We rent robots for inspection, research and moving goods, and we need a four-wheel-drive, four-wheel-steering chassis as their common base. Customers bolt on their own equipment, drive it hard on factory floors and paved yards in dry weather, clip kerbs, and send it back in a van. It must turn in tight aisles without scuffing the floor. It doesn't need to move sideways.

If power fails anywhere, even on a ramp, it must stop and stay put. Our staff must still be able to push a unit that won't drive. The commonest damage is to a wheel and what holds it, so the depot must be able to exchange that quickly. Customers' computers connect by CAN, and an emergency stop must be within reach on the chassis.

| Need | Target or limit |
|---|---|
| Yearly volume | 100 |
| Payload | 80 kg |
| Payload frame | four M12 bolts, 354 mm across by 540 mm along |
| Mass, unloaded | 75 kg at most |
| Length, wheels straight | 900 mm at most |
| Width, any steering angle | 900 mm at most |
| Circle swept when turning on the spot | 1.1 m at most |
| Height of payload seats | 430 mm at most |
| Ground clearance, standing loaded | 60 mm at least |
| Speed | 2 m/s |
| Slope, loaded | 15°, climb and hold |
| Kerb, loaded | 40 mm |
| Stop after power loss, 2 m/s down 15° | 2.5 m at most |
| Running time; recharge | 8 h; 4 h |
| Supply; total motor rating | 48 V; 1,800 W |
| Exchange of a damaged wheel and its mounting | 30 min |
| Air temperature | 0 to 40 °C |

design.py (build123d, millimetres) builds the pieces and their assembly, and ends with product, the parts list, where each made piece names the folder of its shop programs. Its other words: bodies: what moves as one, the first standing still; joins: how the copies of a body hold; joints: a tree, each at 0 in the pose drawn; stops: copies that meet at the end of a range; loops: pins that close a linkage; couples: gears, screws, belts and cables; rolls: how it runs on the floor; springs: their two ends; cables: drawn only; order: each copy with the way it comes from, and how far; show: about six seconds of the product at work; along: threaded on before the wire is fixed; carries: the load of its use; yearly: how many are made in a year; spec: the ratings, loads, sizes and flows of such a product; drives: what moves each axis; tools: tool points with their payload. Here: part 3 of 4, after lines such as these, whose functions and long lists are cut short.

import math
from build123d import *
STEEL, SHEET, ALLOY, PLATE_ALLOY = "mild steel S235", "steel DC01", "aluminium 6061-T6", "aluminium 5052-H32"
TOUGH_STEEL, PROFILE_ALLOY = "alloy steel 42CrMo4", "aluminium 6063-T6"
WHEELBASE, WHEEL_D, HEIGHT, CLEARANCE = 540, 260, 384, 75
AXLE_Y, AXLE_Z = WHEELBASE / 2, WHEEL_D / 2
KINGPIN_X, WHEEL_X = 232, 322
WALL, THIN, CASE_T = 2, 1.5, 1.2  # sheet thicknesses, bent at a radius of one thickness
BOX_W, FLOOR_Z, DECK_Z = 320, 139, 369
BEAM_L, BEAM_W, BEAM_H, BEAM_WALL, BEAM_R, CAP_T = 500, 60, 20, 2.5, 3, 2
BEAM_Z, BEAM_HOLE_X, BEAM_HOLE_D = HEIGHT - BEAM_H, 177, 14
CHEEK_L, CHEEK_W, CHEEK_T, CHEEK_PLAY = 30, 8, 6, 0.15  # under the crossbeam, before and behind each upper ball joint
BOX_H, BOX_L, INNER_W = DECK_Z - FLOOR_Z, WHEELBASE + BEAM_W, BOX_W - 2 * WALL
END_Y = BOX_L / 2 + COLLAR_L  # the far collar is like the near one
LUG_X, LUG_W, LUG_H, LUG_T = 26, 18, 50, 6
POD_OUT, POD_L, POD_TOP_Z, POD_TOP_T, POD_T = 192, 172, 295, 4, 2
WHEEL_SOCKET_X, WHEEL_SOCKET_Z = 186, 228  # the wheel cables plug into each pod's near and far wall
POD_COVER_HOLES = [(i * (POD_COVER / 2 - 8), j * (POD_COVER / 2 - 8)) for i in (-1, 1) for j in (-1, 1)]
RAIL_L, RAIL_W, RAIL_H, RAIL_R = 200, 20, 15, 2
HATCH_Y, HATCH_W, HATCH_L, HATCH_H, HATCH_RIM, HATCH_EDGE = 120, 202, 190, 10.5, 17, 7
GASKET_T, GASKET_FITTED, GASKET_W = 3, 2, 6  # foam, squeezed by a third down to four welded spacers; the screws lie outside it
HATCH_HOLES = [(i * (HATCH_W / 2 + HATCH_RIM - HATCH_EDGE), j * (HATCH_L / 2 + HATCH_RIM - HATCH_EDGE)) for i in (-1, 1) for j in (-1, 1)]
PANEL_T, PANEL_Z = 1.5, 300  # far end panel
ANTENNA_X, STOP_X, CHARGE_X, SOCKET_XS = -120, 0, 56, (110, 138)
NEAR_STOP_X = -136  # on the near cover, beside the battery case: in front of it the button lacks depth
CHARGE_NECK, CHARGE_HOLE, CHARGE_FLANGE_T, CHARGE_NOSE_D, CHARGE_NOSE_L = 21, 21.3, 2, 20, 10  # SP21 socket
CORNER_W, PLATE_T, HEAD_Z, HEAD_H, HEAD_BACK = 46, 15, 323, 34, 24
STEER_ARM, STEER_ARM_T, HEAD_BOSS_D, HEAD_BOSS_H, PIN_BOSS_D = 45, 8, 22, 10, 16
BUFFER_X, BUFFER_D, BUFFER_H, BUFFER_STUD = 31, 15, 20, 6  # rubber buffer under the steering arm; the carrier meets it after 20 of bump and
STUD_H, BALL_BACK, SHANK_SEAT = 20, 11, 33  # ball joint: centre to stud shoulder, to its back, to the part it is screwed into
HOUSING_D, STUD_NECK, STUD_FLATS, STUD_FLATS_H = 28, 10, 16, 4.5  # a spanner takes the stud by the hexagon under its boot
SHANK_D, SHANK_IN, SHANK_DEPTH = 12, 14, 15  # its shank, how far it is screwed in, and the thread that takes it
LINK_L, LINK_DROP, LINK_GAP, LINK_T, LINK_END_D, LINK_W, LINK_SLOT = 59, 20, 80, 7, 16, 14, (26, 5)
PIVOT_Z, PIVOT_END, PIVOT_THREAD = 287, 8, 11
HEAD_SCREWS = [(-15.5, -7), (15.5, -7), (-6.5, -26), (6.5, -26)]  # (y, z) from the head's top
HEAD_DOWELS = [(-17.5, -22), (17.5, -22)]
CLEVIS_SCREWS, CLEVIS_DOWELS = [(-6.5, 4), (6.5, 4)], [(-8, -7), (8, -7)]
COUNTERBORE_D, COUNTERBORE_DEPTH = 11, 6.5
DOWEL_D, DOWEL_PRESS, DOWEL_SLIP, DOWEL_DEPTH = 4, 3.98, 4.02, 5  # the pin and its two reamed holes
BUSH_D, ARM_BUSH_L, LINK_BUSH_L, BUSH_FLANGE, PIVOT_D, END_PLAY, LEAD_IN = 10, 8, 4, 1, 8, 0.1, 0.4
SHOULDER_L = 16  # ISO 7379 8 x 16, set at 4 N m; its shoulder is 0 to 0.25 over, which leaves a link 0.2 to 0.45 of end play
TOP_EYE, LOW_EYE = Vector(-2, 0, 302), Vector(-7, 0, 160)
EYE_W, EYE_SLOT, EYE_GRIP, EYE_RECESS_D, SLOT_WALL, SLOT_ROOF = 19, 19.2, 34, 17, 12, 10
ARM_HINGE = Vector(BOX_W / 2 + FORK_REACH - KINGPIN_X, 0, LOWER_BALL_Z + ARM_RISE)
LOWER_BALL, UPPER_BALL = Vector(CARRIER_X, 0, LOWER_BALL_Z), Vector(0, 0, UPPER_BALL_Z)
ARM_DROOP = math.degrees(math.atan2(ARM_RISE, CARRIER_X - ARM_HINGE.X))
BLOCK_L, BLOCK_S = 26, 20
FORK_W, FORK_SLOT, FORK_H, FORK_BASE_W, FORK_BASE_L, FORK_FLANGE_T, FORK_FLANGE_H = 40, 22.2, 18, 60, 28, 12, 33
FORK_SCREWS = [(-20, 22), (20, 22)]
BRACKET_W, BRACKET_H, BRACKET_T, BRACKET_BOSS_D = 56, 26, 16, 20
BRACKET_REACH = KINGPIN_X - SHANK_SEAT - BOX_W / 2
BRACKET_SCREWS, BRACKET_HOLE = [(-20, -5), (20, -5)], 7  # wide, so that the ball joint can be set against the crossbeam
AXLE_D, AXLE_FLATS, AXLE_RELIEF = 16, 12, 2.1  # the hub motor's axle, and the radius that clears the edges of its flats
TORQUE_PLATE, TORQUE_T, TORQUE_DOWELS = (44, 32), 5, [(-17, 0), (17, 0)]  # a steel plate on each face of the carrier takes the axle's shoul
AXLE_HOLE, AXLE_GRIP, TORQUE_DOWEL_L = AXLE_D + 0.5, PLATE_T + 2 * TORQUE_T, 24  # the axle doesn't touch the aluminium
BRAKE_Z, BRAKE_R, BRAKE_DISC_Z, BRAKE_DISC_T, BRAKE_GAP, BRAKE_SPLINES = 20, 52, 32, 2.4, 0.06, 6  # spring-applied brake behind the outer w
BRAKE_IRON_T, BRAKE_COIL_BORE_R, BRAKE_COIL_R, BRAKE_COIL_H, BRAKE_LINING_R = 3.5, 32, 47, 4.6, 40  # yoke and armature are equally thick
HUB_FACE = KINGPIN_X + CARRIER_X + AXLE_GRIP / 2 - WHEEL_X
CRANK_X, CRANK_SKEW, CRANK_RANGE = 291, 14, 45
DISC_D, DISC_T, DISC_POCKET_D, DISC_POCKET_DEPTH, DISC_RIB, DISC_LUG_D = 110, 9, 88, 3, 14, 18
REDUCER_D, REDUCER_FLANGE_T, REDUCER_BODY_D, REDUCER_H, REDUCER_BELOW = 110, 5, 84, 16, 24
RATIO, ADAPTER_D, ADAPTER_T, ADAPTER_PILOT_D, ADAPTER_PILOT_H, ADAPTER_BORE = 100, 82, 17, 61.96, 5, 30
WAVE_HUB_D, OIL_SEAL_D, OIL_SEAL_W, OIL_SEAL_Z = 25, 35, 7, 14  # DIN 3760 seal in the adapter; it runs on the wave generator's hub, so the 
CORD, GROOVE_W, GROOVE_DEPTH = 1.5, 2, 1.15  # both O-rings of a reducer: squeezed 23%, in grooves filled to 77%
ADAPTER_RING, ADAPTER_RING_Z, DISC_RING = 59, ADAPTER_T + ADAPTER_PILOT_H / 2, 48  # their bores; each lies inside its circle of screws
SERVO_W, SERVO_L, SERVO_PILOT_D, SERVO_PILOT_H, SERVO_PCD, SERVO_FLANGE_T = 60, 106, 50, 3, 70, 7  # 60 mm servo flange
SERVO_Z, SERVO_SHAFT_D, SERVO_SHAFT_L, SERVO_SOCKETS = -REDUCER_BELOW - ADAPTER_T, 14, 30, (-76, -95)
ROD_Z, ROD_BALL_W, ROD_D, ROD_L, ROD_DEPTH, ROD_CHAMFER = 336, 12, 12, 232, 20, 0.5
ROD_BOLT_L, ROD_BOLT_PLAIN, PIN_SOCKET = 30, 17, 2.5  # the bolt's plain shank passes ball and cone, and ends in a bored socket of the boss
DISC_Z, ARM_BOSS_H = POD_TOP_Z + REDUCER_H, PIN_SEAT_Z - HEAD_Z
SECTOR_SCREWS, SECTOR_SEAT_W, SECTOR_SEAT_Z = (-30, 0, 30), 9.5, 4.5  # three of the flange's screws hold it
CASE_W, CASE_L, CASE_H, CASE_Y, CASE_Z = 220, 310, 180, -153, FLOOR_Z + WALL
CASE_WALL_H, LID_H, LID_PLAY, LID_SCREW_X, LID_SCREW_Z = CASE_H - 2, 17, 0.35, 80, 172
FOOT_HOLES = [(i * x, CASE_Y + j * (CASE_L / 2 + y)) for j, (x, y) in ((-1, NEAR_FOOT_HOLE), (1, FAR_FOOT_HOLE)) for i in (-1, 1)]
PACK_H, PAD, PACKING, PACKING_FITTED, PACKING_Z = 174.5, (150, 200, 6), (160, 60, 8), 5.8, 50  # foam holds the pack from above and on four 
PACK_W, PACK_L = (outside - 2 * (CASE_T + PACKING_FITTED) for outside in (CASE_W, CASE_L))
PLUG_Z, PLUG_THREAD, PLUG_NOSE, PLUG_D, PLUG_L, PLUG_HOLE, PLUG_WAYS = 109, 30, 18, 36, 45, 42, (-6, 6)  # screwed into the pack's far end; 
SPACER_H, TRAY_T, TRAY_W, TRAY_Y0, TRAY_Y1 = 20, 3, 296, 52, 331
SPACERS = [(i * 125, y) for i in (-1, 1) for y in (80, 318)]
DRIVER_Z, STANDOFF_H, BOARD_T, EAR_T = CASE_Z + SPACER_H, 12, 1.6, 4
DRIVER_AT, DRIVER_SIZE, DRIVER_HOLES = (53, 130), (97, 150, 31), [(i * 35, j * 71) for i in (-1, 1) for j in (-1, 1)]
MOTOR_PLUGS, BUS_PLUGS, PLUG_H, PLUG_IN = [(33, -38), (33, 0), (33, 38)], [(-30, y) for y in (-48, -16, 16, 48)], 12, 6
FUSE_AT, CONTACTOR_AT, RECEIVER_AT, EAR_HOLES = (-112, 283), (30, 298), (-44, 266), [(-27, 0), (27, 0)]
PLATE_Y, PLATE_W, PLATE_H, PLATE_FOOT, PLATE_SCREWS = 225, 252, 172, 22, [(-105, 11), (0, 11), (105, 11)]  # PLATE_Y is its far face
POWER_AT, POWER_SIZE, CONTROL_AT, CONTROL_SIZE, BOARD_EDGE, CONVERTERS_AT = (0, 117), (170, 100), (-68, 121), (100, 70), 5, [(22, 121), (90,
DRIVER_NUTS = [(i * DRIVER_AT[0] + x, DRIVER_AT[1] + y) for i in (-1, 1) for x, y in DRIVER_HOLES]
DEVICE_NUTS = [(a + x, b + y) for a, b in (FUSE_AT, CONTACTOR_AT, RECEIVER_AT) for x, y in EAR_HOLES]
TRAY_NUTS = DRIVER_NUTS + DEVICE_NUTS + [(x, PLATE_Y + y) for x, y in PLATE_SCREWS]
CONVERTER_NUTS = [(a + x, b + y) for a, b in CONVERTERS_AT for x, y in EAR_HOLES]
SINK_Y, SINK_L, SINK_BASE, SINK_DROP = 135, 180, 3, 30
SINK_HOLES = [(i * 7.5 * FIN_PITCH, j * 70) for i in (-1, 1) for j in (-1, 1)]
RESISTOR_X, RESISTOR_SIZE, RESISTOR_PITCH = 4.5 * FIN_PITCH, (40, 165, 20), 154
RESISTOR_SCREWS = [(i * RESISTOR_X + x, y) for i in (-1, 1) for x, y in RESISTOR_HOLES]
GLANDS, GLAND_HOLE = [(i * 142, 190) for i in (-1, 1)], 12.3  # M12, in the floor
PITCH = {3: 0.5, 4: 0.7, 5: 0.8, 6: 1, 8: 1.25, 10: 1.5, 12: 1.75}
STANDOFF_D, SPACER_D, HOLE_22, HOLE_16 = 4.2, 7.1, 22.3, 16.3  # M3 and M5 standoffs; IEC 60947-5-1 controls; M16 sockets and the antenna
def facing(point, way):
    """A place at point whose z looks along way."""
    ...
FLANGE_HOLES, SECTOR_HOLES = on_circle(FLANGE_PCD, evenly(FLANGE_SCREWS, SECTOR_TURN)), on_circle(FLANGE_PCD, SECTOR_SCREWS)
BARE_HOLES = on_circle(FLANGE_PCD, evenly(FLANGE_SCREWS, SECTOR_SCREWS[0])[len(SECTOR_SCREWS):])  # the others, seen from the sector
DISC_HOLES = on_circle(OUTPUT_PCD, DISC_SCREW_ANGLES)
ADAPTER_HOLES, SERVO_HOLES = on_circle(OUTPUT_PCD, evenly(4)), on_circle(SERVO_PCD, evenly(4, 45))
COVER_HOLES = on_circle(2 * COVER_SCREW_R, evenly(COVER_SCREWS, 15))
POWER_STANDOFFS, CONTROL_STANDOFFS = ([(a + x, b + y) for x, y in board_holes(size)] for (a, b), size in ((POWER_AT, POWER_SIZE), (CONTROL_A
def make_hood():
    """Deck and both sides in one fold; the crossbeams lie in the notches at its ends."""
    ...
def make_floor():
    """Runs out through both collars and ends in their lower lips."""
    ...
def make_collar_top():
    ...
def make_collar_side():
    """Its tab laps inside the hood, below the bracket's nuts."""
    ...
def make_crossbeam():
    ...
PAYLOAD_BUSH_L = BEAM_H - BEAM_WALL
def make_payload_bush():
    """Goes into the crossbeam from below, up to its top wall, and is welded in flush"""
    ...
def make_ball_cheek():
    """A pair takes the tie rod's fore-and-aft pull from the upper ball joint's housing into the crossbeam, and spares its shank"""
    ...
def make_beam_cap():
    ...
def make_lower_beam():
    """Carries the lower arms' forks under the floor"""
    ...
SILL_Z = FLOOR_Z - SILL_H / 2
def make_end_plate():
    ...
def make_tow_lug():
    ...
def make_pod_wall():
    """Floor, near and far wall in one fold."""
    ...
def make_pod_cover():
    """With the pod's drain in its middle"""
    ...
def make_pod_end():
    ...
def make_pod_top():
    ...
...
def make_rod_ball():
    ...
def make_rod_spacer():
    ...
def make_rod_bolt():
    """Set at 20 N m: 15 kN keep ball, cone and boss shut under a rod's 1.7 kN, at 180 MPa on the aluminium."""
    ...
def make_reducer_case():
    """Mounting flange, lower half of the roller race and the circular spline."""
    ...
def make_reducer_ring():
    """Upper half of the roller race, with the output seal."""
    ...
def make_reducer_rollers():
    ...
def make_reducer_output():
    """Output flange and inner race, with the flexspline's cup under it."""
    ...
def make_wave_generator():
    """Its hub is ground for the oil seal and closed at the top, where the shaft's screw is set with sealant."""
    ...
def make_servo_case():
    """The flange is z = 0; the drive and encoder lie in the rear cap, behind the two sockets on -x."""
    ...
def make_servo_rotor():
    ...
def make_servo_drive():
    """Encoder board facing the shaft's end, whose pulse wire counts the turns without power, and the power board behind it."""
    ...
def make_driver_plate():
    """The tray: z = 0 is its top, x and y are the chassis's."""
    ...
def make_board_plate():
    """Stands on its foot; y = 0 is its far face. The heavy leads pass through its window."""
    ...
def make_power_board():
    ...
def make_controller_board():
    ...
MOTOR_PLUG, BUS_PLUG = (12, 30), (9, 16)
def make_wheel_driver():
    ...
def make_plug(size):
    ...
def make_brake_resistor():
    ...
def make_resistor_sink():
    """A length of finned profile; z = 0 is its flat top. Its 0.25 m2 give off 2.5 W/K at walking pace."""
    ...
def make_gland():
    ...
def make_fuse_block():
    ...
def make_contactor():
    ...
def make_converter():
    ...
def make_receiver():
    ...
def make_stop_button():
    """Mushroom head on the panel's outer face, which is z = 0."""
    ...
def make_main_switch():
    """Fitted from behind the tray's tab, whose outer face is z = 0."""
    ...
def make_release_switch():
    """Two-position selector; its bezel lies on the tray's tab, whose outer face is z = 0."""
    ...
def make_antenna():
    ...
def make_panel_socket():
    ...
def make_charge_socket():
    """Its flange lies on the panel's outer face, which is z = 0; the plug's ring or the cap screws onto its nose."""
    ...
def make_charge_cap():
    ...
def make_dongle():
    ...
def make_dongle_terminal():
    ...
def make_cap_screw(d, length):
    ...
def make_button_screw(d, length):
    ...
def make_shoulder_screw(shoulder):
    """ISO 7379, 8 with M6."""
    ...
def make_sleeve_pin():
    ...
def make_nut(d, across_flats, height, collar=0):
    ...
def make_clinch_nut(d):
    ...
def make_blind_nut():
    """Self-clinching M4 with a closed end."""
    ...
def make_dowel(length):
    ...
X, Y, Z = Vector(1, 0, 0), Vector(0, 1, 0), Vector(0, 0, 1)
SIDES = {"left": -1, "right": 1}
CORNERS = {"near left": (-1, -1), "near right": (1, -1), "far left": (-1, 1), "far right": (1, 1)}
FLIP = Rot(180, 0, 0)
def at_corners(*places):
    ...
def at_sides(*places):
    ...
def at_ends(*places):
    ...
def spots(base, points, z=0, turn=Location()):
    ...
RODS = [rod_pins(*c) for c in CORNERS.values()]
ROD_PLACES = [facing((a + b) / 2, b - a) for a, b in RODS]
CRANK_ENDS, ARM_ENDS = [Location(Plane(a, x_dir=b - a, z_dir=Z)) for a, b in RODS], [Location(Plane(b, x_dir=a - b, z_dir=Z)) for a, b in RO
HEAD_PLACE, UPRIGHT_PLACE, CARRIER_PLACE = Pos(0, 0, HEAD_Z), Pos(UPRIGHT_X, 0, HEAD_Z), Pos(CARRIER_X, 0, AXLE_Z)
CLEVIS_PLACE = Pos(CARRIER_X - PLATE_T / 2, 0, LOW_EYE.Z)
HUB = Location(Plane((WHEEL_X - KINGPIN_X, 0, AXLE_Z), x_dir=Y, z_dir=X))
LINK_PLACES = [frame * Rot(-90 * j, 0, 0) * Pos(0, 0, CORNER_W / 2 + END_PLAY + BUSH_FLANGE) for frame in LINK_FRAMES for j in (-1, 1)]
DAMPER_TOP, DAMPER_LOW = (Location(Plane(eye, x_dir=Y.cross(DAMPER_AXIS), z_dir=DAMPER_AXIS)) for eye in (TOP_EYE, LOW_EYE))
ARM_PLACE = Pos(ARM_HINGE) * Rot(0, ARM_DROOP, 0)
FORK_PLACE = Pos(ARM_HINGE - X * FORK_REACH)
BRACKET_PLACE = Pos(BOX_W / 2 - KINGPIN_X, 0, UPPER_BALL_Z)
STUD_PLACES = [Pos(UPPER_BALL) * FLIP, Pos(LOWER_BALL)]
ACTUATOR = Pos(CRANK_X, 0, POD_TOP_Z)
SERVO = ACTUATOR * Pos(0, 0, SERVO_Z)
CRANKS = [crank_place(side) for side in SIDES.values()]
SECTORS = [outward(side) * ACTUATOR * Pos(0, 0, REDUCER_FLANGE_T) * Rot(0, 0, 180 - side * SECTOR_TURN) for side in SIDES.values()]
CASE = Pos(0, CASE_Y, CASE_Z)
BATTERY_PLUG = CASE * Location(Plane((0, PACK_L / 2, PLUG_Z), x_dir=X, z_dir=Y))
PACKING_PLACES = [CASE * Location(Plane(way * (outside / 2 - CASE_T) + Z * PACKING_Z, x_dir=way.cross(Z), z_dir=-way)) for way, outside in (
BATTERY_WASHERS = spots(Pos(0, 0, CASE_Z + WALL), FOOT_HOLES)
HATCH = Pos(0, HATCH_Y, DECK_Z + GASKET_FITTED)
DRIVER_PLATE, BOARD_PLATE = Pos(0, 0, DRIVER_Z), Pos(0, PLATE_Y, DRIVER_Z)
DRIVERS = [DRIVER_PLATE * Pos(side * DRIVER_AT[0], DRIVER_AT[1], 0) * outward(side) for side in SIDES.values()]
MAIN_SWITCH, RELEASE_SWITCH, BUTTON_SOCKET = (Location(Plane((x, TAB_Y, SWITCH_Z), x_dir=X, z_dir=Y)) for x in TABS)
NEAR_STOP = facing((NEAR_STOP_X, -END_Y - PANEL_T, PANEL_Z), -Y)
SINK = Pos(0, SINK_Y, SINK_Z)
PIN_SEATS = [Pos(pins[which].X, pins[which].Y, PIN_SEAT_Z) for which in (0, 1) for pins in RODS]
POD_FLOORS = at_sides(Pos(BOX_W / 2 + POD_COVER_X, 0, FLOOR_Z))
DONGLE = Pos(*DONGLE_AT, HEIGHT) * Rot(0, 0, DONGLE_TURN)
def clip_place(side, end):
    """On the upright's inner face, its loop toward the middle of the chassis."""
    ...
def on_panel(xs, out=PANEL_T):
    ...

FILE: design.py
def at_wheel_sockets(out, way=1):
    """Out from the pod's near or far wall, looking toward the wheel."""
    return [facing((i * WHEEL_SOCKET_X, j * (POD_L / 2 + out), WHEEL_SOCKET_Z), way * j * Y) for i, j in CORNERS.values()]


def on_plate(points, way, out=0):
    """Upright places on the board plate's near (-1) or far (1) face."""
    return [BOARD_PLATE * Location(Plane((x, way * (out + TRAY_T / 2) - TRAY_T / 2, h), x_dir=-way * X, z_dir=way * Y)) for x, h in points]


def standoff_places(out):
    return on_plate(POWER_STANDOFFS, -1, out) + on_plate(CONTROL_STANDOFFS, 1, out)


POWER_BOARD, CONTROL_BOARD = (on_plate([at], way, STANDOFF_H - TRAY_T)[0] for at, way in ((POWER_AT, -1), (CONTROL_AT, 1)))
CONVERTERS = on_plate(CONVERTERS_AT, 1)


def copies_of(piece, places):
    return [piece.moved(place) for place in places]


if __name__ == "__main__":
    tie_rod, clinch_m4, dowel, rod_bolt = make_tie_rod(), make_clinch_nut(4), make_dowel(2 * DOWEL_DEPTH), make_rod_bolt()
    rod_end, rod_ball, thin_nut_m8 = make_rod_end(), make_rod_ball(), make_nut(8, 13, 4)
    assembly = Compound(children=[
        Pos(0, 0, FLOOR_Z) * make_floor(),  # Floor-1
        Pos(0, 0, FLOOR_Z) * make_hood(),  # Hood-1
        *copies_of(make_crossbeam(), at_ends(Pos(0, AXLE_Y, HEIGHT - BEAM_H / 2))),  # Crossbeam
        *copies_of(make_beam_cap(), at_corners(Pos(BEAM_L / 2 - CAP_T - KINGPIN_X, 0, HEIGHT - BEAM_H / 2))),  # Beam cap
        *copies_of(make_payload_bush(), at_corners(Pos(BEAM_HOLE_X - KINGPIN_X, 0, BEAM_Z + PAYLOAD_BUSH_L / 2))),  # Payload bush
        *copies_of(make_ball_cheek(), at_corners(*[Pos(0, j * ((HOUSING_D + CHEEK_W) / 2 + CHEEK_PLAY), BEAM_Z - CHEEK_T) for j in (-1, 1)])),  # Ball cheek
        *copies_of(make_collar_top(), at_ends(Pos(0, BOX_L / 2, DECK_Z))),  # Collar top
        *copies_of(make_collar_side(), at_ends(*[Pos(i * (INNER_W - WALL) / 2, BOX_L / 2, FLOOR_Z) for i in (-1, 1)])),  # Collar side
        *copies_of(make_lower_beam(), at_ends(Pos(0, AXLE_Y, SILL_Z))),  # Lower beam
        *copies_of(make_end_plate(), at_corners(Pos(BOX_W / 2 - KINGPIN_X, 0, SILL_Z))),  # End plate
        *copies_of(make_tow_lug(), [Pos(i * LUG_X, -BOX_L / 2, CLEARANCE + LUG_W / 2) for i in (-1, 1)]),  # Tow lug

        *copies_of(make_pod_wall(), at_sides(Pos(BOX_W / 2, 0, FLOOR_Z))),  # Pod wall
        *copies_of(make_pod_top(), at_sides(Pos(BOX_W / 2, 0, POD_TOP_Z))),  # Pod top
        *copies_of(make_reducer_seat(), at_sides(ACTUATOR)),  # Reducer seat
        *copies_of(make_pod_end(), at_sides(Pos(BOX_W / 2 + POD_OUT, 0, FLOOR_Z))),  # Pod end
        *copies_of(make_pod_rail(), at_sides(Pos((BOX_W + RAIL_W) / 2, 0, POD_TOP_Z + RAIL_H / 2))),  # Pod rail
        *copies_of(make_clinch_nut(6), at_corners(*[BRACKET_PLACE * facing((-WALL, y, z), -X) for y, z in BRACKET_SCREWS]) + spots(Pos(0, 0, FLOOR_Z), FOOT_HOLES, 0, FLIP)),  # Clinch nut M6
        *copies_of(clinch_m4, at_ends(*[facing((x, END_Y - WALL, FLOOR_Z + z), -Y) for x, z in PANEL_HOLES])),  # Lip nut
        *copies_of(clinch_m4, [place for pod in POD_FLOORS for place in spots(pod, POD_COVER_HOLES, POD_T)]),  # Pod nut
        *copies_of(make_pod_cover(), [pod * FLIP for pod in POD_FLOORS]),  # Pod cover
        *copies_of(make_button_screw(4, 6), [place for pod in POD_FLOORS for place in spots(pod, POD_COVER_HOLES, -THIN, FLIP)]),  # Pod screw
        *copies_of(make_wheel_socket(), at_wheel_sockets(0)),  # Wheel socket
        *copies_of(make_wheel_plug(), at_wheel_sockets(WHEEL_SOCKET_H)),  # Wheel plug
        *copies_of(make_blind_nut(), spots(Pos(0, HATCH_Y, DECK_Z - WALL), HATCH_HOLES, 0, FLIP)),  # Hatch nut
        *copies_of(make_hatch_spacer(), spots(HATCH, HATCH_HOLES, -GASKET_FITTED)),  # Hatch spacer
        HATCH * Pos(0, 0, -GASKET_T) * make_hatch_gasket(),  # Hatch gasket-1
        HATCH * make_hatch_flange(),  # Hatch flange-1
        HATCH * Pos(0, 0, THIN + HATCH_H) * FLIP * make_hatch_pan(),  # Hatch pan-1
        *copies_of(make_hatch_side(), [HATCH * place for place in at_sides(Pos(HATCH_W / 2, 0, THIN + HATCH_H) * FLIP)]),  # Hatch side
        *copies_of(make_button_screw(4, 10), spots(HATCH, HATCH_HOLES, THIN)),  # Hatch screw
        Pos(0, END_Y, FLOOR_Z) * make_end_panel(),  # End panel-1
        Pos(0, -END_Y, FLOOR_Z) * make_near_cover(),  # Near cover-1
        *copies_of(make_button_screw(4, 8), at_ends(*[facing((x, END_Y + PANEL_T, FLOOR_Z + z), Y) for x, z in PANEL_HOLES])),  # Panel screw
        *copies_of(make_stop_button(), [*on_panel([STOP_X]), NEAR_STOP]),  # Stop button
        MAIN_SWITCH * make_main_switch(),  # Main switch-1
        RELEASE_SWITCH * make_release_switch(),  # Release switch-1
        *copies_of(make_charge_socket(), on_panel([CHARGE_X])),  # Charge socket
        *copies_of(make_charge_cap(), on_panel([CHARGE_X], PANEL_T + CHARGE_FLANGE_T)),  # Charge cap
        *copies_of(make_nut(CHARGE_NECK, 26, 4), on_panel([CHARGE_X], 0)),  # Charge nut
        *copies_of(make_panel_socket(), [*on_panel(SOCKET_XS), BUTTON_SOCKET]),  # Panel socket
        *copies_of(make_antenna(), on_panel([ANTENNA_X])),  # Antenna
        *copies_of(make_nut(22, 27, 4), [MAIN_SWITCH, *on_panel([STOP_X], 0), RELEASE_SWITCH * Pos(0, 0, -TRAY_T) * FLIP, facing((NEAR_STOP_X, -END_Y, PANEL_Z), Y)]),  # Switch nut
        *copies_of(make_nut(16, 19, 3), [*on_panel([*SOCKET_XS, ANTENNA_X], 0), BUTTON_SOCKET * Pos(0, 0, -TRAY_T) * FLIP]),  # Socket nut
        *copies_of(make_nut(22, 27, 4), at_wheel_sockets(-POD_T, -1)),  # Wheel socket nut
        CASE * make_battery_case(),  # Battery case-1
        *copies_of(make_battery_side(), [CASE * place for place in at_sides(Pos(CASE_W / 2, 0, 0))]),  # Battery side
        CASE * Pos(0, -CASE_L / 2, 0) * Rot(0, 0, 180) * make_near_foot(),  # Near foot-1
        CASE * Pos(0, CASE_L / 2, 0) * make_far_foot(),  # Far foot-1
        CASE * Pos(0, 0, CASE_T) * make_battery_pack(),  # Battery pack-1
        *copies_of(make_battery_packing(), PACKING_PLACES),  # Battery packing
        CASE * Pos(0, 0, CASE_H - PAD[2]) * make_battery_pad(),  # Battery pad-1
        CASE * Pos(0, 0, CASE_H + CASE_T) * Rot(0, 180, 0) * make_battery_lid(),  # Battery lid-1
        BATTERY_PLUG * make_battery_plug(),  # Battery plug-1
        *copies_of(make_button_screw(4, 6), [CASE * facing((i * LID_SCREW_X, j * (CASE_L / 2 + LID_PLAY + CASE_T), LID_SCREW_Z), j * Y) for j in (-1, 1) for i in (-1, 1)]),  # Lid screw
        *copies_of(clinch_m4, [CASE * facing((i * LID_SCREW_X, j * (CASE_L / 2 - CASE_T), LID_SCREW_Z), -j * Y) for j in (-1, 1) for i in (-1, 1)]
                   + spots(DRIVER_PLATE, TRAY_NUTS, -TRAY_T, FLIP) + on_plate(CONVERTER_NUTS, -1)),  # Clinch nut M4
        *copies_of(make_ring(6.4, 12, 1.6), at_corners(facing(ARM_HINGE + Y * FORK_W / 2, Y)) + BATTERY_WASHERS),  # Washer
        *copies_of(make_cap_screw(6, 12), [washer * Pos(0, 0, 1.6) for washer in BATTERY_WASHERS]),  # Battery screw
        DRIVER_PLATE * make_driver_plate(),  # Driver plate-1
        BOARD_PLATE * make_board_plate(),  # Board plate-1
        *copies_of(make_ring(5, SPACER_D, SPACER_H), spots(DRIVER_PLATE, SPACERS, 0, FLIP)),  # Spacer
        *copies_of(make_button_screw(5, 10), spots(Pos(0, 0, FLOOR_Z), SPACERS, 0, FLIP)),  # Spacer screw
        *copies_of(make_wheel_driver(), DRIVERS),  # Wheel driver
        *copies_of(make_plug(MOTOR_PLUG), [place for driver in DRIVERS for place in spots(driver, MOTOR_PLUGS, DRIVER_SIZE[2])]),  # Motor plug
        *copies_of(make_plug(BUS_PLUG), [place for driver in DRIVERS for place in spots(driver, BUS_PLUGS, DRIVER_SIZE[2])]),  # Bus plug
        DRIVER_PLATE * Pos(*FUSE_AT) * make_fuse_block(),  # Fuse block-1
        DRIVER_PLATE * Pos(*CONTACTOR_AT) * make_contactor(),  # Contactor-1
        DRIVER_PLATE * Pos(*RECEIVER_AT) * make_receiver(),  # Receiver-1
        SINK * make_resistor_sink(),  # Resistor sink-1
        *copies_of(make_ring(5, SPACER_D, SINK_DROP), spots(SINK, SINK_HOLES, SINK_DROP, FLIP)),  # Sink standoff
        *copies_of(make_cap_screw(5, 12), spots(SINK, SINK_HOLES, -SINK_BASE, FLIP)),  # Sink screw
        *copies_of(make_brake_resistor(), [SINK * Pos(side * RESISTOR_X, 0, 0) for side in SIDES.values()]),  # Brake resistor
        *copies_of(make_cap_screw(4, 12), spots(SINK, RESISTOR_SCREWS, -SINK_BASE, FLIP)),  # Resistor screw
        *copies_of(make_nut(4, 7, 3.2), spots(SINK, RESISTOR_SCREWS, EAR_T)),  # Resistor nut
        *copies_of(make_gland(), spots(Pos(0, 0, FLOOR_Z), GLANDS, WALL)),  # Gland
        *copies_of(make_nut(12, 18, 6), spots(Pos(0, 0, FLOOR_Z), GLANDS, 0, FLIP)),  # Gland nut
        *copies_of(make_converter(), CONVERTERS),  # Converter
        *copies_of(make_cap_screw(4, 10), spots(DRIVER_PLATE, DRIVER_NUTS + DEVICE_NUTS, EAR_T) + spots(BOARD_PLATE, PLATE_SCREWS, TRAY_T) + on_plate(CONVERTER_NUTS, 1, EAR_T)),  # Device screw
        *copies_of(make_ring(3, STANDOFF_D, STANDOFF_H), standoff_places(-TRAY_T)),  # Standoff
        POWER_BOARD * make_power_board(),  # Power board-1
        CONTROL_BOARD * make_controller_board(),  # Controller board-1
        *copies_of(make_button_screw(3, 8), standoff_places(STANDOFF_H + BOARD_T - TRAY_T)),  # Board screw
        *copies_of(make_head(), at_corners(HEAD_PLACE)),  # Head
        *copies_of(make_buffer(), at_corners(HEAD_PLACE * Pos(BUFFER_X, 0, -STEER_ARM_T))),  # Buffer
        *copies_of(make_upright(), at_corners(UPRIGHT_PLACE)),  # Upright
        *copies_of(make_carrier(), at_corners(CARRIER_PLACE)),  # Carrier
        *copies_of(make_clevis(), at_corners(CLEVIS_PLACE)),  # Clevis
        *copies_of(make_cap_screw(6, 20), at_corners(*[UPRIGHT_PLACE * facing((COUNTERBORE_DEPTH - PLATE_T / 2, y, z), -X) for y, z in HEAD_SCREWS])),  # Head screw
        *copies_of(make_cap_screw(6, 20), at_corners(*[CLEVIS_PLACE * facing((PLATE_T - COUNTERBORE_DEPTH, y, z), X) for y, z in CLEVIS_SCREWS])),  # Clevis screw
        *copies_of(dowel, at_corners(*[HEAD_PLACE * facing((-HEAD_BACK - DOWEL_DEPTH, y, z), X) for y, z in HEAD_DOWELS])),  # Head dowel
        *copies_of(dowel, at_corners(*[CLEVIS_PLACE * facing((-DOWEL_DEPTH, y, z), X) for y, z in CLEVIS_DOWELS])),  # Clevis dowel
        *copies_of(make_torque_plate(), at_corners(*[CARRIER_PLACE * Location(Plane(i * X * PLATE_T / 2, x_dir=Y, z_dir=i * X)) for i in (-1, 1)])),  # Torque plate
        *copies_of(make_dowel(TORQUE_DOWEL_L), at_corners(*[CARRIER_PLACE * facing((-TORQUE_DOWEL_L / 2, y, z), X) for y, z in TORQUE_DOWELS])),  # Torque dowel
        *copies_of(make_link(), at_corners(*LINK_PLACES)),  # Link
        *copies_of(make_bush(LINK_BUSH_L), at_corners(*[link * Pos(x, 0, 0) * seat for link in LINK_PLACES for seat in (Pos(0, 0, -BUSH_FLANGE), Pos(0, 0, LINK_T + BUSH_FLANGE) * FLIP) for x in (0, LINK_L)])),  # Link bush
        *copies_of(make_shoulder_screw(SHOULDER_L), at_corners(*[link * Pos(x, 0, LINK_T + BUSH_FLANGE + END_PLAY) for link in LINK_PLACES for x in (0, LINK_L)])),  # Pivot screw
        *copies_of(make_damper_body(), at_corners(DAMPER_TOP)),  # Damper body
        *copies_of(make_damper_rod(), at_corners(DAMPER_LOW)),  # Damper rod
        *copies_of(make_spring(), at_corners(DAMPER_LOW * Pos(0, 0, SEAT_TOP))),  # Spring
        *copies_of(make_spring_seat(), at_corners(DAMPER_LOW * Pos(0, 0, SEAT_TOP))),  # Spring seat
        *copies_of(make_sleeve_pin(), at_corners(*[facing(eye - Y * EYE_GRIP / 2, -Y) for eye in (TOP_EYE, LOW_EYE)])),  # Sleeve pin
        *copies_of(make_button_screw(6, 12), at_corners(*[facing(eye + Y * EYE_GRIP / 2, Y) for eye in (TOP_EYE, LOW_EYE)])),  # Sleeve screw
        *copies_of(make_ball_housing(), at_corners(STUD_PLACES[0], Pos(LOWER_BALL) * Rot(0, ARM_DROOP, 0))),  # Ball housing
        *copies_of(make_ball_stud(), at_corners(*STUD_PLACES)),  # Ball stud
        *copies_of(make_ball_boot(), at_corners(*STUD_PLACES)),  # Ball boot
        *copies_of(make_nut(SHANK_D, 18, 6), at_corners(BRACKET_PLACE * Pos(BRACKET_REACH, 0, 0) * Rot(0, 90, 90), ARM_PLACE * Pos(BLOCK_L, 0, 0) * Rot(0, 90, 90))),  # Shank nut
        *copies_of(make_upper_bracket(), at_corners(BRACKET_PLACE)),  # Upper bracket
        *copies_of(make_cap_screw(6, 25), at_corners(*[BRACKET_PLACE * facing((BRACKET_T, y, z), X) for y, z in BRACKET_SCREWS])),  # Bracket screw
        *copies_of(make_lower_bracket(), at_corners(FORK_PLACE)),  # Lower bracket
        *copies_of(make_cap_screw(8, 20), at_corners(*[FORK_PLACE * facing((FORK_FLANGE_T, y, z), X) for y, z in FORK_SCREWS])),  # Fork screw
        *copies_of(make_arm_block(), at_corners(ARM_PLACE)),  # Arm block
        *copies_of(make_bush(ARM_BUSH_L), at_corners(*[facing(ARM_HINGE + Y * j * (BLOCK_S / 2 + BUSH_FLANGE), -j * Y) for j in (-1, 1)])),  # Arm bush
        *copies_of(make_shoulder_screw(FORK_W), at_corners(facing(ARM_HINGE - Y * FORK_W / 2, -Y))),  # Arm pin
        *copies_of(make_nut(6, 10, 5.2, 1.8), at_corners(facing(ARM_HINGE + Y * (FORK_W / 2 + 1.6), Y))),  # Arm nut
        *copies_of(make_cable_clip(), [clip_place(*c) for c in CORNERS.values()]),  # Cable clip
        *copies_of(make_cap_screw(4, 10), [clip_place(*c) * Pos(0, 0, 2) for c in CORNERS.values()]),  # Clip screw
        *copies_of(make_hub_axle(), at_corners(HUB)),  # Hub axle
        *copies_of(make_hub_stator(), at_corners(HUB)),  # Hub stator
        *copies_of(make_hub_winding(), at_corners(HUB)),  # Hub winding
        *copies_of(make_hub_sensor_board(), at_corners(HUB)),  # Hub sensor board
        *copies_of(make_ring(20.06, 42, 12), at_corners(HUB * Pos(0, 0, BIG_BEARING_Z))),  # Hub inner bearing
        *copies_of(make_ring(15.06, 35, 11), at_corners(HUB * Pos(0, 0, SMALL_BEARING_Z))),  # Hub outer bearing
        *copies_of(make_ring(20.06, 32, 6), at_corners(HUB * Pos(0, 0, SEAL_Z))),  # Hub seal
        *copies_of(make_ring(44, 54, 2), at_corners(HUB * Pos(0, 0, BIG_BEARING_Z + 12))),  # Hub encoder ring
        *copies_of(make_brake_magnet(), at_corners(HUB)),  # Brake magnet
        *copies_of(make_ring(2 * BRAKE_COIL_BORE_R, 2 * BRAKE_COIL_R, BRAKE_COIL_H), at_corners(HUB * Pos(0, 0, BRAKE_COIL_Z))),  # Brake coil
        *copies_of(make_brake_armature(), at_corners(HUB * Pos(0, 0, BRAKE_POLE_Z))),  # Brake armature
        *copies_of(make_brake_disc(), at_corners(HUB * Pos(0, 0, BRAKE_DISC_Z))),  # Brake disc
        *copies_of(make_brake_plate(), at_corners(HUB)),  # Brake plate
        *copies_of(make_hub_magnets(), at_corners(HUB)),  # Hub magnets
        *copies_of(make_hub_rim(), at_corners(HUB)),  # Hub rim
        *copies_of(make_hub_cover(), at_corners(HUB)),  # Hub cover
        *copies_of(make_button_screw(4, 12), at_corners(*spots(HUB, COVER_HOLES, COVER_FACE - 4, FLIP))),  # Hub screw
        *copies_of(make_tyre(), at_corners(HUB)),  # Tyre
        *copies_of(make_nut(AXLE_D, 24, 14.8, 4.8), at_corners(HUB * Pos(0, 0, HUB_FACE - AXLE_GRIP) * FLIP)),  # Axle nut
        *copies_of(make_reducer_case(), at_sides(ACTUATOR)),  # Reducer case
        *copies_of(make_reducer_ring(), at_sides(ACTUATOR)),  # Reducer ring
        *copies_of(make_reducer_rollers(), at_sides(ACTUATOR)),  # Reducer rollers
        *copies_of(make_reducer_output(), [crank * Pos(0, 0, -REDUCER_H) for crank in CRANKS]),  # Reducer output
        *copies_of(make_wave_generator(), at_sides(ACTUATOR)),  # Wave generator
        *copies_of(make_cap_screw(5, 12), [place for sector in SECTORS for place in spots(sector, BARE_HOLES)]),  # Reducer screw
        *copies_of(make_stop_sector(), SECTORS),  # Stop sector
        *copies_of(make_cap_screw(5, 16), [place for sector in SECTORS for place in spots(sector, SECTOR_HOLES, SECTOR_SEAT_Z)]),  # Sector screw
        *copies_of(make_motor_adapter(), at_sides(SERVO)),  # Motor adapter
        *copies_of(make_oil_seal(), at_sides(SERVO * Pos(0, 0, OIL_SEAL_Z))),  # Oil seal
        *copies_of(make_o_ring(ADAPTER_RING), at_sides(SERVO * Pos(0, 0, ADAPTER_RING_Z))),  # Adapter O-ring
        *copies_of(make_cap_screw(4, 25), at_sides(*spots(SERVO, ADAPTER_HOLES, 0, FLIP))),  # Adapter screw
        *copies_of(make_servo_case(), at_sides(SERVO)),  # Servo case
        *copies_of(make_ring(30, 54, 43), at_sides(SERVO * Pos(0, 0, -57))),  # Servo stator
        *copies_of(make_ring(15, 35, 11), at_sides(SERVO * Pos(0, 0, -11))),  # Servo front bearing
        *copies_of(make_ring(10, 26, 8), at_sides(SERVO * Pos(0, 0, -68))),  # Servo rear bearing
        *copies_of(make_servo_drive(), at_sides(SERVO)),  # Servo drive
        *copies_of(make_servo_rotor(), at_sides(SERVO)),  # Servo rotor
        *copies_of(make_cap_screw(4, 16), at_sides(*spots(SERVO, SERVO_HOLES, -SERVO_FLANGE_T, FLIP))),  # Servo screw
        *copies_of(make_cap_screw(5, 12), at_sides(SERVO * Pos(0, 0, SERVO_SHAFT_L + 2))),  # Shaft screw
        *copies_of(make_crank_disc(), CRANKS),  # Crank disc
        *copies_of(make_o_ring(DISC_RING), [crank * Pos(0, 0, GROOVE_DEPTH / 2) for crank in CRANKS]),  # Disc O-ring
        *copies_of(make_cap_screw(4, 12), [place for crank in CRANKS for place in spots(crank, DISC_HOLES, DISC_T - DISC_POCKET_DEPTH)]),  # Disc screw
        *copies_of(tie_rod, ROD_PLACES[:2]),  # Near tie rod
        *copies_of(tie_rod, ROD_PLACES[2:]),  # Far tie rod
        *copies_of(rod_end, CRANK_ENDS),  # Crank rod end
        *copies_of(rod_ball, CRANK_ENDS),  # Crank rod ball
        *copies_of(thin_nut_m8, [rod * FLIP * Pos(0, 0, ROD_L / 2) for rod in ROD_PLACES]),  # Crank rod nut
        *copies_of(rod_end, ARM_ENDS),  # Arm rod end
        *copies_of(rod_ball, ARM_ENDS),  # Arm rod ball
        *copies_of(thin_nut_m8, [rod * Pos(0, 0, ROD_L / 2) for rod in ROD_PLACES]),  # Arm rod nut
        *copies_of(make_rod_spacer(), PIN_SEATS),  # Rod spacer
        *copies_of(rod_bolt, [Pos(crank_pin + Z * ROD_BALL_W / 2) for crank_pin, _ in RODS]),  # Crank bolt
        *copies_of(rod_bolt, [Pos(arm_pin + Z * ROD_BALL_W / 2) for _, arm_pin in RODS]),  # Steering bolt
        DONGLE * make_dongle(),  # CAN adapter-1
        DONGLE * make_dongle_terminal(),  # CAN terminal-1
    ])


# ---------------------------------------------------------------- product

def named(piece, numbers):
    return [f"{piece}-{n}" for n in numbers]


def share(piece, k, each=1):
    """The copies that belong to corner or side k."""
    return named(piece, range(k * each + 1, (k + 1) * each + 1))


def one(piece, k, each=1, which=0):
    return share(piece, k, each)[which]


def made(piece, material, finish, **more):
    return {piece: {"folder": piece.lower().replace(" ", "_"), "material": material, "finish": finish, **more}}


def bought(name, finish, material, grams, **more):
    return {"bought": name, "finish": finish, "material": material, "grams": grams, **more}


def thread(male, d, pitch, start, end):
    return {"male": male, "d": d, "pitch": pitch, "from": start, "to": end}


def threads_at(points, d, z0, z1):
    return [thread(False, d, PITCH[d], (x, y, z0), (x, y, z1)) for x, y in points]


def put(copies, way=None, travel=60):
    copies = [copies] if isinstance(copies, str) else copies
    return {"put": copies, "from": way, "travel": travel} if way else {"put": copies}


def group(name, *steps):
    return {"group": name, "steps": list(steps)}


BLACK, SILVER, ANODISED = "#1b1b1d paint", "aluminium", "#19191a anodised"
HUB_MOTOR = "hub motor 10 inch 48 V 350 W with spring-applied brake 20 N m 15 W, magnetic encoder and honeycomb tyre"

REDUCER = "strain wave reducer size 25, 100:1, with crossed roller bearing"
SERVO_MOTOR = "servo motor 60 mm 48 V 200 W with drive and battery-free multi-turn absolute encoder"
BALL_JOINT, DAMPER = "angle ball joint with boot, M12 shank, M10 stud with hexagon, 42CrMo4", "coil-over damper 146 x 30"
ROD_END, LEFT_ROD_END = "rod end M8 male", "rod end M8 male, left-hand"
WHEEL_DRIVER, ADAPTER = "dual hub motor driver 48 V 2 x 15 A, 30 A peak, CAN, with enable input, brake outputs that halve their voltage once the brakes are open, forced brake release input and brake chopper", "USB-CAN adapter"
HUB_FIXED = ["Hub axle", "Hub stator", "Hub winding", "Hub sensor board", "Brake magnet", "Brake coil", "Brake armature", "Brake plate"]
HUB_TURNING = ["Hub rim", "Hub cover", "Hub magnets", "Hub inner bearing", "Hub outer bearing", "Hub seal", "Hub encoder ring", "Brake disc", "Tyre"]
REDUCER_PARTS = ["Reducer case", "Reducer ring", "Reducer rollers", "Reducer output", "Wave generator"]
SERVO_PARTS = ["Servo case", "Servo stator", "Servo front bearing", "Servo rear bearing", "Servo drive", "Servo rotor"]

pieces = {}
for piece in ("Floor", "Hood", "Crossbeam", "Beam cap", "Payload bush", "Ball cheek", "Collar top", "Collar side", "Lower beam", "End plate", "Tow lug", "Pod wall", "Pod top", "Reducer seat", "Pod end", "Pod rail", "End panel"):
    pieces |= made(piece, STEEL, BLACK)
for piece in ("Hatch pan", "Hatch side", "Hatch flange", "Hatch spacer"):
    pieces |= made(piece, SHEET, BLACK)
for piece in ("Battery case", "Battery side", "Battery lid", "Near foot", "Far foot"):
    pieces |= made(piece, SHEET, "#3c3e41 paint")
for piece in ("Head", "Upright", "Carrier", "Clevis", "Link", "Upper bracket", "Lower bracket", "Crank disc", "Motor adapter"):
    pieces |= made(piece, ALLOY, SILVER)
pieces |= made("Arm block", ALLOY, ANODISED) | made("Stop sector", ALLOY, ANODISED) | made("Spring", "spring steel", "black paint")
pieces |= made("Near tie rod", ALLOY, SILVER, folder="tie_rod") | made("Far tie rod", ALLOY, ANODISED, folder="tie_rod")
pieces |= made("Torque plate", TOUGH_STEEL, "blackened steel") | made("Resistor sink", PROFILE_ALLOY, ANODISED)
pieces |= made("Driver plate", PLATE_ALLOY, SILVER) | made("Board plate", PLATE_ALLOY, SILVER)
pieces |= made("Near cover", PLATE_ALLOY, BLACK) | made("Pod cover", PLATE_ALLOY, BLACK)
pieces |= made("Hatch gasket", "foam", "black foam") | made("Battery pad", "foam", "dark grey foam") | made("Battery packing", "foam", "dark grey foam")
pieces |= made("Power board", "FR4", "green") | made("Controller board", "FR4", "green")
pieces |= {piece: {"bought": size, "finish": "stainless steel"} for piece, size in {
    "Panel screw": "ISO7380 M4x8", "Spacer screw": "ISO7380 M5x10", "Lid screw": "ISO7380 M4x6", "Battery screw": "ISO4762 M6x12", "Washer": "ISO7089 M6", "Device screw": "ISO4762 M4x10",
    "Board screw": "ISO7380 M3x8", "Head screw": "ISO4762 M6x20", "Clevis screw": "ISO4762 M6x20", "Head dowel": "ISO2338 4x10", "Clevis dowel": "ISO2338 4x10", "Sleeve screw": "ISO7380 M6x12",
    "Shank nut": "ISO4035 M12", "Bracket screw": "ISO4762 M6x25", "Fork screw": "ISO4762 M8x20", "Arm nut": "ISO7040 M6", "Clip screw": "ISO4762 M4x10", "Hub screw": "ISO7380 M4x12",
    "Reducer screw": "ISO4762 M5x12", "Adapter screw": "ISO4762 M4x25", "Servo screw": "ISO4762 M4x16", "Shaft screw": "ISO4762 M5x12", "Disc screw": "ISO4762 M4x12", "Crank rod nut": "ISO4035 M8",
    "Pod screw": "ISO7380 M4x6", "Sector screw": "ISO4762 M5x16", "Lip nut": "CLINCH M4", "Pod nut": "CLINCH M4", "Clinch nut M4": "CLINCH M4", "Clinch nut M6": "CLINCH M6", "Standoff": "STANDOFF M3x12",
    "Spacer": "STANDOFF M5x20", "Torque dowel": "ISO2338 4x24", "Sink standoff": "STANDOFF M5x30", "Sink screw": "ISO4762 M5x12", "Resistor screw": "ISO4762 M4x12", "Resistor nut": "ISO4032 M4",
    "Gland nut": "ISO4035 M12x1.5"}.items()}
pieces |= {piece: {"bought": size, "finish": "blackened steel"} for piece, size in {"Hatch screw": "ISO7380 M4x10", "Axle nut": "ISO10511 M16x1.5"}.items()}
pieces |= {piece: {"bought": f"ORING {bore}x{CORD}", "finish": "black rubber", "material": "rubber NBR"} for piece, bore in (("Adapter O-ring", ADAPTER_RING), ("Disc O-ring", DISC_RING))}
pieces |= {piece: bought("button head bolt M8 x 30, 10.9, with a plain shank of 17", "blackened steel", "steel", 13, threads=[thread(True, 8, PITCH[8], (0, 0, -ROD_BOLT_PLAIN), (0, 0, -ROD_BOLT_L))])
           for piece in ("Crank bolt", "Steering bolt")}
pieces |= {
    "Pivot screw": bought("shoulder screw ISO 7379 8 x 16, M6, 12.9", "blackened steel", "steel", 13, threads=[thread(True, 6, 1, (0, 0, -SHOULDER_L), (0, 0, -SHOULDER_L - PIVOT_THREAD))]),
    "Arm pin": bought("shoulder screw ISO 7379 8 x 40, M6, 12.9", "zinc steel", "steel", 23, threads=[thread(True, 6, 1, (0, 0, -FORK_W), (0, 0, -FORK_W - PIVOT_THREAD))]),
    "Sleeve pin": bought("sleeve nut 8 x 34, M6", "stainless steel", "stainless steel", 11, threads=threads_at([(0, 0)], 6, -EYE_GRIP, 15 - EYE_GRIP)),
    "Link bush": bought("flanged bronze bush 8 x 10 x 4", "bronze", "bronze", 1.6),
    "Arm bush": bought("flanged bronze bush 8 x 10 x 8", "bronze", "bronze", 2),
    "Hatch nut": bought("blind self-clinching nut M4", "stainless steel", "stainless steel", 2, threads=threads_at([(0, 0)], 4, -0.9, 6.2)),
    "Wheel socket": bought("panel socket for hybrid motor plug 23, 3 + 9 ways, sealed, M22 x 1, with lead", "nickel", "zinc", 32, threads=[
        thread(True, 22, 1, (0, 0, 0), (0, 0, -12)), thread(False, WHEEL_PLUG_THREAD, 1, (0, 0, WHEEL_SOCKET_H), (0, 0, WHEEL_SOCKET_H - WHEEL_PLUG_NOSE - 2))]),
    "Wheel plug": bought("hybrid motor plug 23, keyed, screw-locked, with removable crimp contacts: 3 of 30 A and 9 of 2 A", "black plastic", "PA6", 26, threads=[
        thread(True, WHEEL_PLUG_THREAD, 1, (0, 0, 0), (0, 0, -WHEEL_PLUG_NOSE))]),
    "Rod spacer": bought("cone spacer for rod end M8, 8 x 16 x 3, hardened to 45 HRC", "zinc steel", "steel", 3),
    "Oil seal": bought("radial shaft seal DIN 3760 A 25 x 35 x 7, NBR", "black rubber", "rubber NBR", 6),
    "Gland": {"bought": "GLAND M12", "finish": "black plastic"},
    "Buffer": bought("rubber buffer 15 x 20 with M4 stud", "black rubber", "rubber", 7, threads=[thread(True, 4, PITCH[4], (0, 0, 0), (0, 0, BUFFER_STUD))]),
    "Cable clip": bought("P-clip 7", "black plastic", "PA6", 1),
    "Damper body": bought(DAMPER, ANODISED, "aluminium", 70),
    "Damper rod": bought(DAMPER, "steel", "steel", 100, threads=[thread(True, 24, 1.5, (0, 0, 19), (0, 0, SEAT_TOP + 3))]),
    "Spring seat": bought("spring seat nut M24 x 1.5", ANODISED, "aluminium", 8, threads=[thread(False, 24, 1.5, (0, 0, 0), (0, 0, -SEAT_H))]),
    "Ball housing": bought(BALL_JOINT, "zinc steel", "steel", 85, threads=[thread(True, SHANK_D, PITCH[SHANK_D], (-24, 0, 0), (-SHANK_SEAT - SHANK_IN, 0, 0))]),
    "Ball stud": bought(BALL_JOINT, "blackened steel", "steel", 45, threads=[thread(True, 10, 1.5, (0, 0, STUD_H), (0, 0, STUD_H + 14))]),
    "Ball boot": bought(BALL_JOINT, "black rubber", "rubber", 4),
    "Crank rod end": bought(ROD_END, "zinc steel", "steel", 26, threads=[thread(True, 8, 1.25, (16, 0, 0), (42, 0, 0))]),
    "Crank rod ball": bought(ROD_END, "chrome", "steel", 10),
    "Arm rod end": bought(LEFT_ROD_END, "zinc steel", "steel", 26, threads=[thread(True, 8, 1.25, (16, 0, 0), (42, 0, 0))]),
    "Arm rod ball": bought(LEFT_ROD_END, "chrome", "steel", 10),
    "Arm rod nut": bought("jam nut M8, left-hand", "stainless steel", "stainless steel", 3, threads=threads_at([(0, 0)], 8, 0, 4)),
    "Hub axle": bought(HUB_MOTOR, "steel", "steel", 410, threads=[thread(True, AXLE_D, 1.5, (0, 0, HUB_FACE - AXLE_GRIP + 2), (0, 0, AXLE_END))]),
    "Hub stator": bought(HUB_MOTOR, "dark grey steel", "steel", 724),
    "Hub winding": bought(HUB_MOTOR, "copper", "copper", 443),
    "Hub sensor board": bought(HUB_MOTOR, "green plastic", "FR4", 6),
    "Hub inner bearing": bought(HUB_MOTOR, "steel", "steel", 69),
    "Hub outer bearing": bought(HUB_MOTOR, "steel", "steel", 45),
    "Hub seal": bought(HUB_MOTOR, "black rubber", "rubber", 6),
    "Hub encoder ring": bought(HUB_MOTOR, "dark grey plastic", "ferrite", 6),
    "Brake magnet": bought(HUB_MOTOR, "zinc steel", "steel", 348),
    "Brake coil": bought(HUB_MOTOR, "copper", "copper", 98),
    "Brake armature": bought(HUB_MOTOR, "steel", "steel", 173),
    "Brake disc": bought(HUB_MOTOR, "#6b5a45 plastic", "aluminium", 42),
    "Brake plate": bought(HUB_MOTOR, "stainless steel", "stainless steel", 179),
    "Hub magnets": bought(HUB_MOTOR, "nickel", "steel", 620),
    "Hub rim": bought(HUB_MOTOR, SILVER, "aluminium", 980, threads=threads_at(COVER_HOLES, 4, COVER_FACE, COVER_FACE + 10)),
    "Hub cover": bought(HUB_MOTOR, "#222224 paint", "aluminium", 260),
    "Tyre": bought(HUB_MOTOR, "#303032 rubber", "rubber", 1400),
    "Reducer case": bought(REDUCER, "blackened steel", "steel", 560, threads=threads_at(ADAPTER_HOLES, 4, -REDUCER_BELOW, 10 - REDUCER_BELOW)),
    "Reducer ring": bought(REDUCER, "steel", "steel", 110),
    "Reducer rollers": bought(REDUCER, "steel", "steel", 40),
    "Reducer output": bought(REDUCER, "steel", "steel", 560, threads=threads_at(DISC_HOLES, 4, REDUCER_H, REDUCER_H - 9)),
    "Wave generator": bought(REDUCER, "steel", "steel", 165),
    "Servo case": bought(SERVO_MOTOR, "black paint", "aluminium", 330),
    "Servo stator": bought(SERVO_MOTOR, "copper", "steel", 430),
    "Servo front bearing": bought(SERVO_MOTOR, "steel", "steel", 45),
    "Servo rear bearing": bought(SERVO_MOTOR, "steel", "steel", 19),
    "Servo drive": bought(SERVO_MOTOR, "green plastic", "FR4", 30),
    "Servo rotor": bought(SERVO_MOTOR, "steel", "steel", 250, threads=threads_at([(0, 0)], 5, SERVO_SHAFT_L, SERVO_SHAFT_L - 12)),
    "Battery pack": bought("LiFePO4 battery pack 48 V 30 Ah with protection board 60 A, 120 A peak, and thermistor", "blue plastic", "cells", 12300, threads=[
        thread(False, PLUG_THREAD, 1.5, (0, PACK_L / 2, PLUG_Z - CASE_T), (0, PACK_L / 2 - PLUG_NOSE - 3, PLUG_Z - CASE_T))]),
    "Battery plug": bought("battery plug, two poles, 120 A, keyed, screw-locked", "red plastic", "PC", 110, threads=[thread(True, PLUG_THREAD, 1.5, (0, 0, 0), (0, 0, -PLUG_NOSE))]),
    "Wheel driver": bought(WHEEL_DRIVER, ANODISED, "aluminium", 400),
    "Motor plug": bought(WHEEL_DRIVER, "green plastic", "PA6", 10),
    "Bus plug": bought(WHEEL_DRIVER, "green plastic", "PA6", 4),
    "Brake resistor": bought("brake resistor 3.3 ohms 100 W in an aluminium case, IP65, with thermal switch 150 C and silicone lead", SILVER, "aluminium", 220),
    "Fuse block": bought("fuse holder with MIDI fuse 58 V 80 A, a 3 A blade fuse on its input, and cover", "black plastic", "PA6", 80),
    "Contactor": bought("contactor 48 V 100 A with auxiliary contact and stud covers, coil 12 V 36 ohms", "black plastic", "PA6", 190),
    "Converter": bought("DC converter 48 V to 12 V 60 W, current-limited and short-circuit proof", SILVER, "aluminium", 150),
    "Receiver": bought("radio receiver 2.4 GHz 5 V, serial output, antenna socket", "black plastic", "ABS", 20),
    "Antenna": bought("panel antenna 2.4 GHz with coaxial lead", "black plastic", "ABS", 20, threads=[thread(True, 16, 1, (0, 0, 0), (0, 0, -10))]),
    "Stop button": bought("emergency stop button 22 mm, two NC contacts, 5 A", "red plastic", "PA6", 45, threads=[thread(True, 22, 1, (0, 0, 0), (0, 0, -18))]),
    "Main switch": bought("battery main switch 48 V 100 A with key and stud covers, 22 mm neck", "black plastic", "PA6", 90, threads=[thread(True, 22, 1, (0, 0, -TRAY_T), (0, 0, 12))]),
    "Release switch": bought("selector switch 22 mm, two positions, NO and NC contact, 60 V DC 3 A", "yellow plastic", "PA6", 40, threads=[thread(True, 22, 1, (0, 0, 0), (0, 0, -18))]),
    "Panel socket": bought("panel socket GX16, keyed, 7 A, with sunk contacts", "nickel", "zinc", 12, threads=[thread(True, 16, 1, (0, 0, 0), (0, 0, -10))]),
    "Charge socket": bought("panel socket SP21, four poles of 30 A, keyed, IP68, with sunk contacts", "black plastic", "PA6", 16, threads=[
        thread(True, CHARGE_NECK, 1, (0, 0, 0), (0, 0, -10)), thread(True, CHARGE_NOSE_D, 1, (0, 0, CHARGE_FLANGE_T), (0, 0, CHARGE_FLANGE_T + CHARGE_NOSE_L))]),
    "Charge cap": bought("screw cap for socket SP21", "black plastic", "PA6", 4, threads=[thread(False, CHARGE_NOSE_D, 1, (0, 0, 0), (0, 0, CHARGE_NOSE_L + 1))]),
    "Charge nut": bought("panel nut M21 x 1", "black plastic", "PA6", 2, threads=[thread(False, CHARGE_NECK, 1, (0, 0, 0), (0, 0, 4))]),
    **dict.fromkeys(("Switch nut", "Wheel socket nut"), bought("panel nut M22 x 1", "nickel", "brass", 8, threads=[thread(False, 22, 1, (0, 0, 0), (0, 0, 4))])),
    "Socket nut": bought("panel nut M16 x 1", "nickel", "brass", 3, threads=[thread(False, 16, 1, (0, 0, 0), (0, 0, 3))]),
    "CAN adapter": bought(ADAPTER, "#2a2a2c paint", "aluminium", 120, prop=True),
    "CAN terminal": bought(ADAPTER, "#5c9a48 plastic", "PA6", 10, prop=True),
}

bodies, joints, loops, stops, springs, couples, drives = {"frame": ["Floor-1"]}, [], [], [], [], [], []
joins, order, corner_steps, steering_steps, rod_steps = [], [], [], [], []

for k, (name, side) in enumerate(SIDES.items()):
    crank, rotor, centre = f"crank {name}", f"servo rotor {name}", Vector(side * CRANK_X, 0, DISC_Z)
    bodies[crank] = [one("Reducer output", k), one("Crank disc", k), one("Disc O-ring", k), *share("Disc screw", k, len(DISC_HOLES)),
                     *(copy for part in ("Crank bolt", "Crank rod ball", "Rod spacer") for copy in named(part, (k + 1, k + 3)))]
    bodies[rotor] = [one("Servo rotor", k), one("Wave generator", k), one("Shaft screw", k)]
    joints += [{"name": crank, "type": "hinge", "on": "frame", "moves": crank, "at": centre, "axis": Z, "range": [-CRANK_RANGE, CRANK_RANGE]},
               {"name": rotor, "type": "hinge", "on": "frame", "moves": rotor, "at": centre + Z * (SERVO_Z - REDUCER_H), "axis": Z}]
    couples.append({"follows": rotor, "drive": crank, "ratio": -RATIO, "between": [one("Wave generator", k), one("Reducer output", k)], "unit": True})
    # 0.64 N m rated and 1.9 peak at 3000 rpm, through 100:1 at 75%. The drive stops at 70 N m and lowers that limit with the crank's lever, so a rod takes 1.7 kN at most.
    # Straight ahead is set once against the stop sector, and the encoder keeps it without power.
    drives.append({"joint": crank, "by": [one("Servo stator", k), one("Servo rotor", k)], "rated": 48, "peak": 70, "speed": 180, "brake": False})
    joins.append([one("Oil seal", k), one("Motor adapter", k), "press"])
    steering_steps += [
        group(f"adapter {name}", put(one("Motor adapter", k)), put(one("Oil seal", k), Z), put(one("Adapter O-ring", k), Z)),
        group(f"disc {name}", put(one("Crank disc", k)), put(one("Disc O-ring", k), -Z)),  # grease keeps the ring in its groove
        group(f"actuator {name}", put([one(part, k) for part in REDUCER_PARTS]), put(f"@adapter {name}", -Z), put(share("Adapter screw", k, 4), -Z),
              put([one(part, k) for part in SERVO_PARTS], -Z), put(share("Servo screw", k, 4), -Z, 120), put(one("Shaft screw", k), Z)),
        put(f"@actuator {name}", Z, 180), put(share("Reducer screw", k, len(BARE_HOLES)), Z), put(one("Stop sector", k), Z), put(share("Sector screw", k, len(SECTOR_HOLES)), Z),
        put(f"@disc {name}", Z), put(share("Disc screw", k, len(DISC_HOLES)), Z), put(one("Pod cover", k), -Z), put(share("Pod screw", k, 4), -Z)]
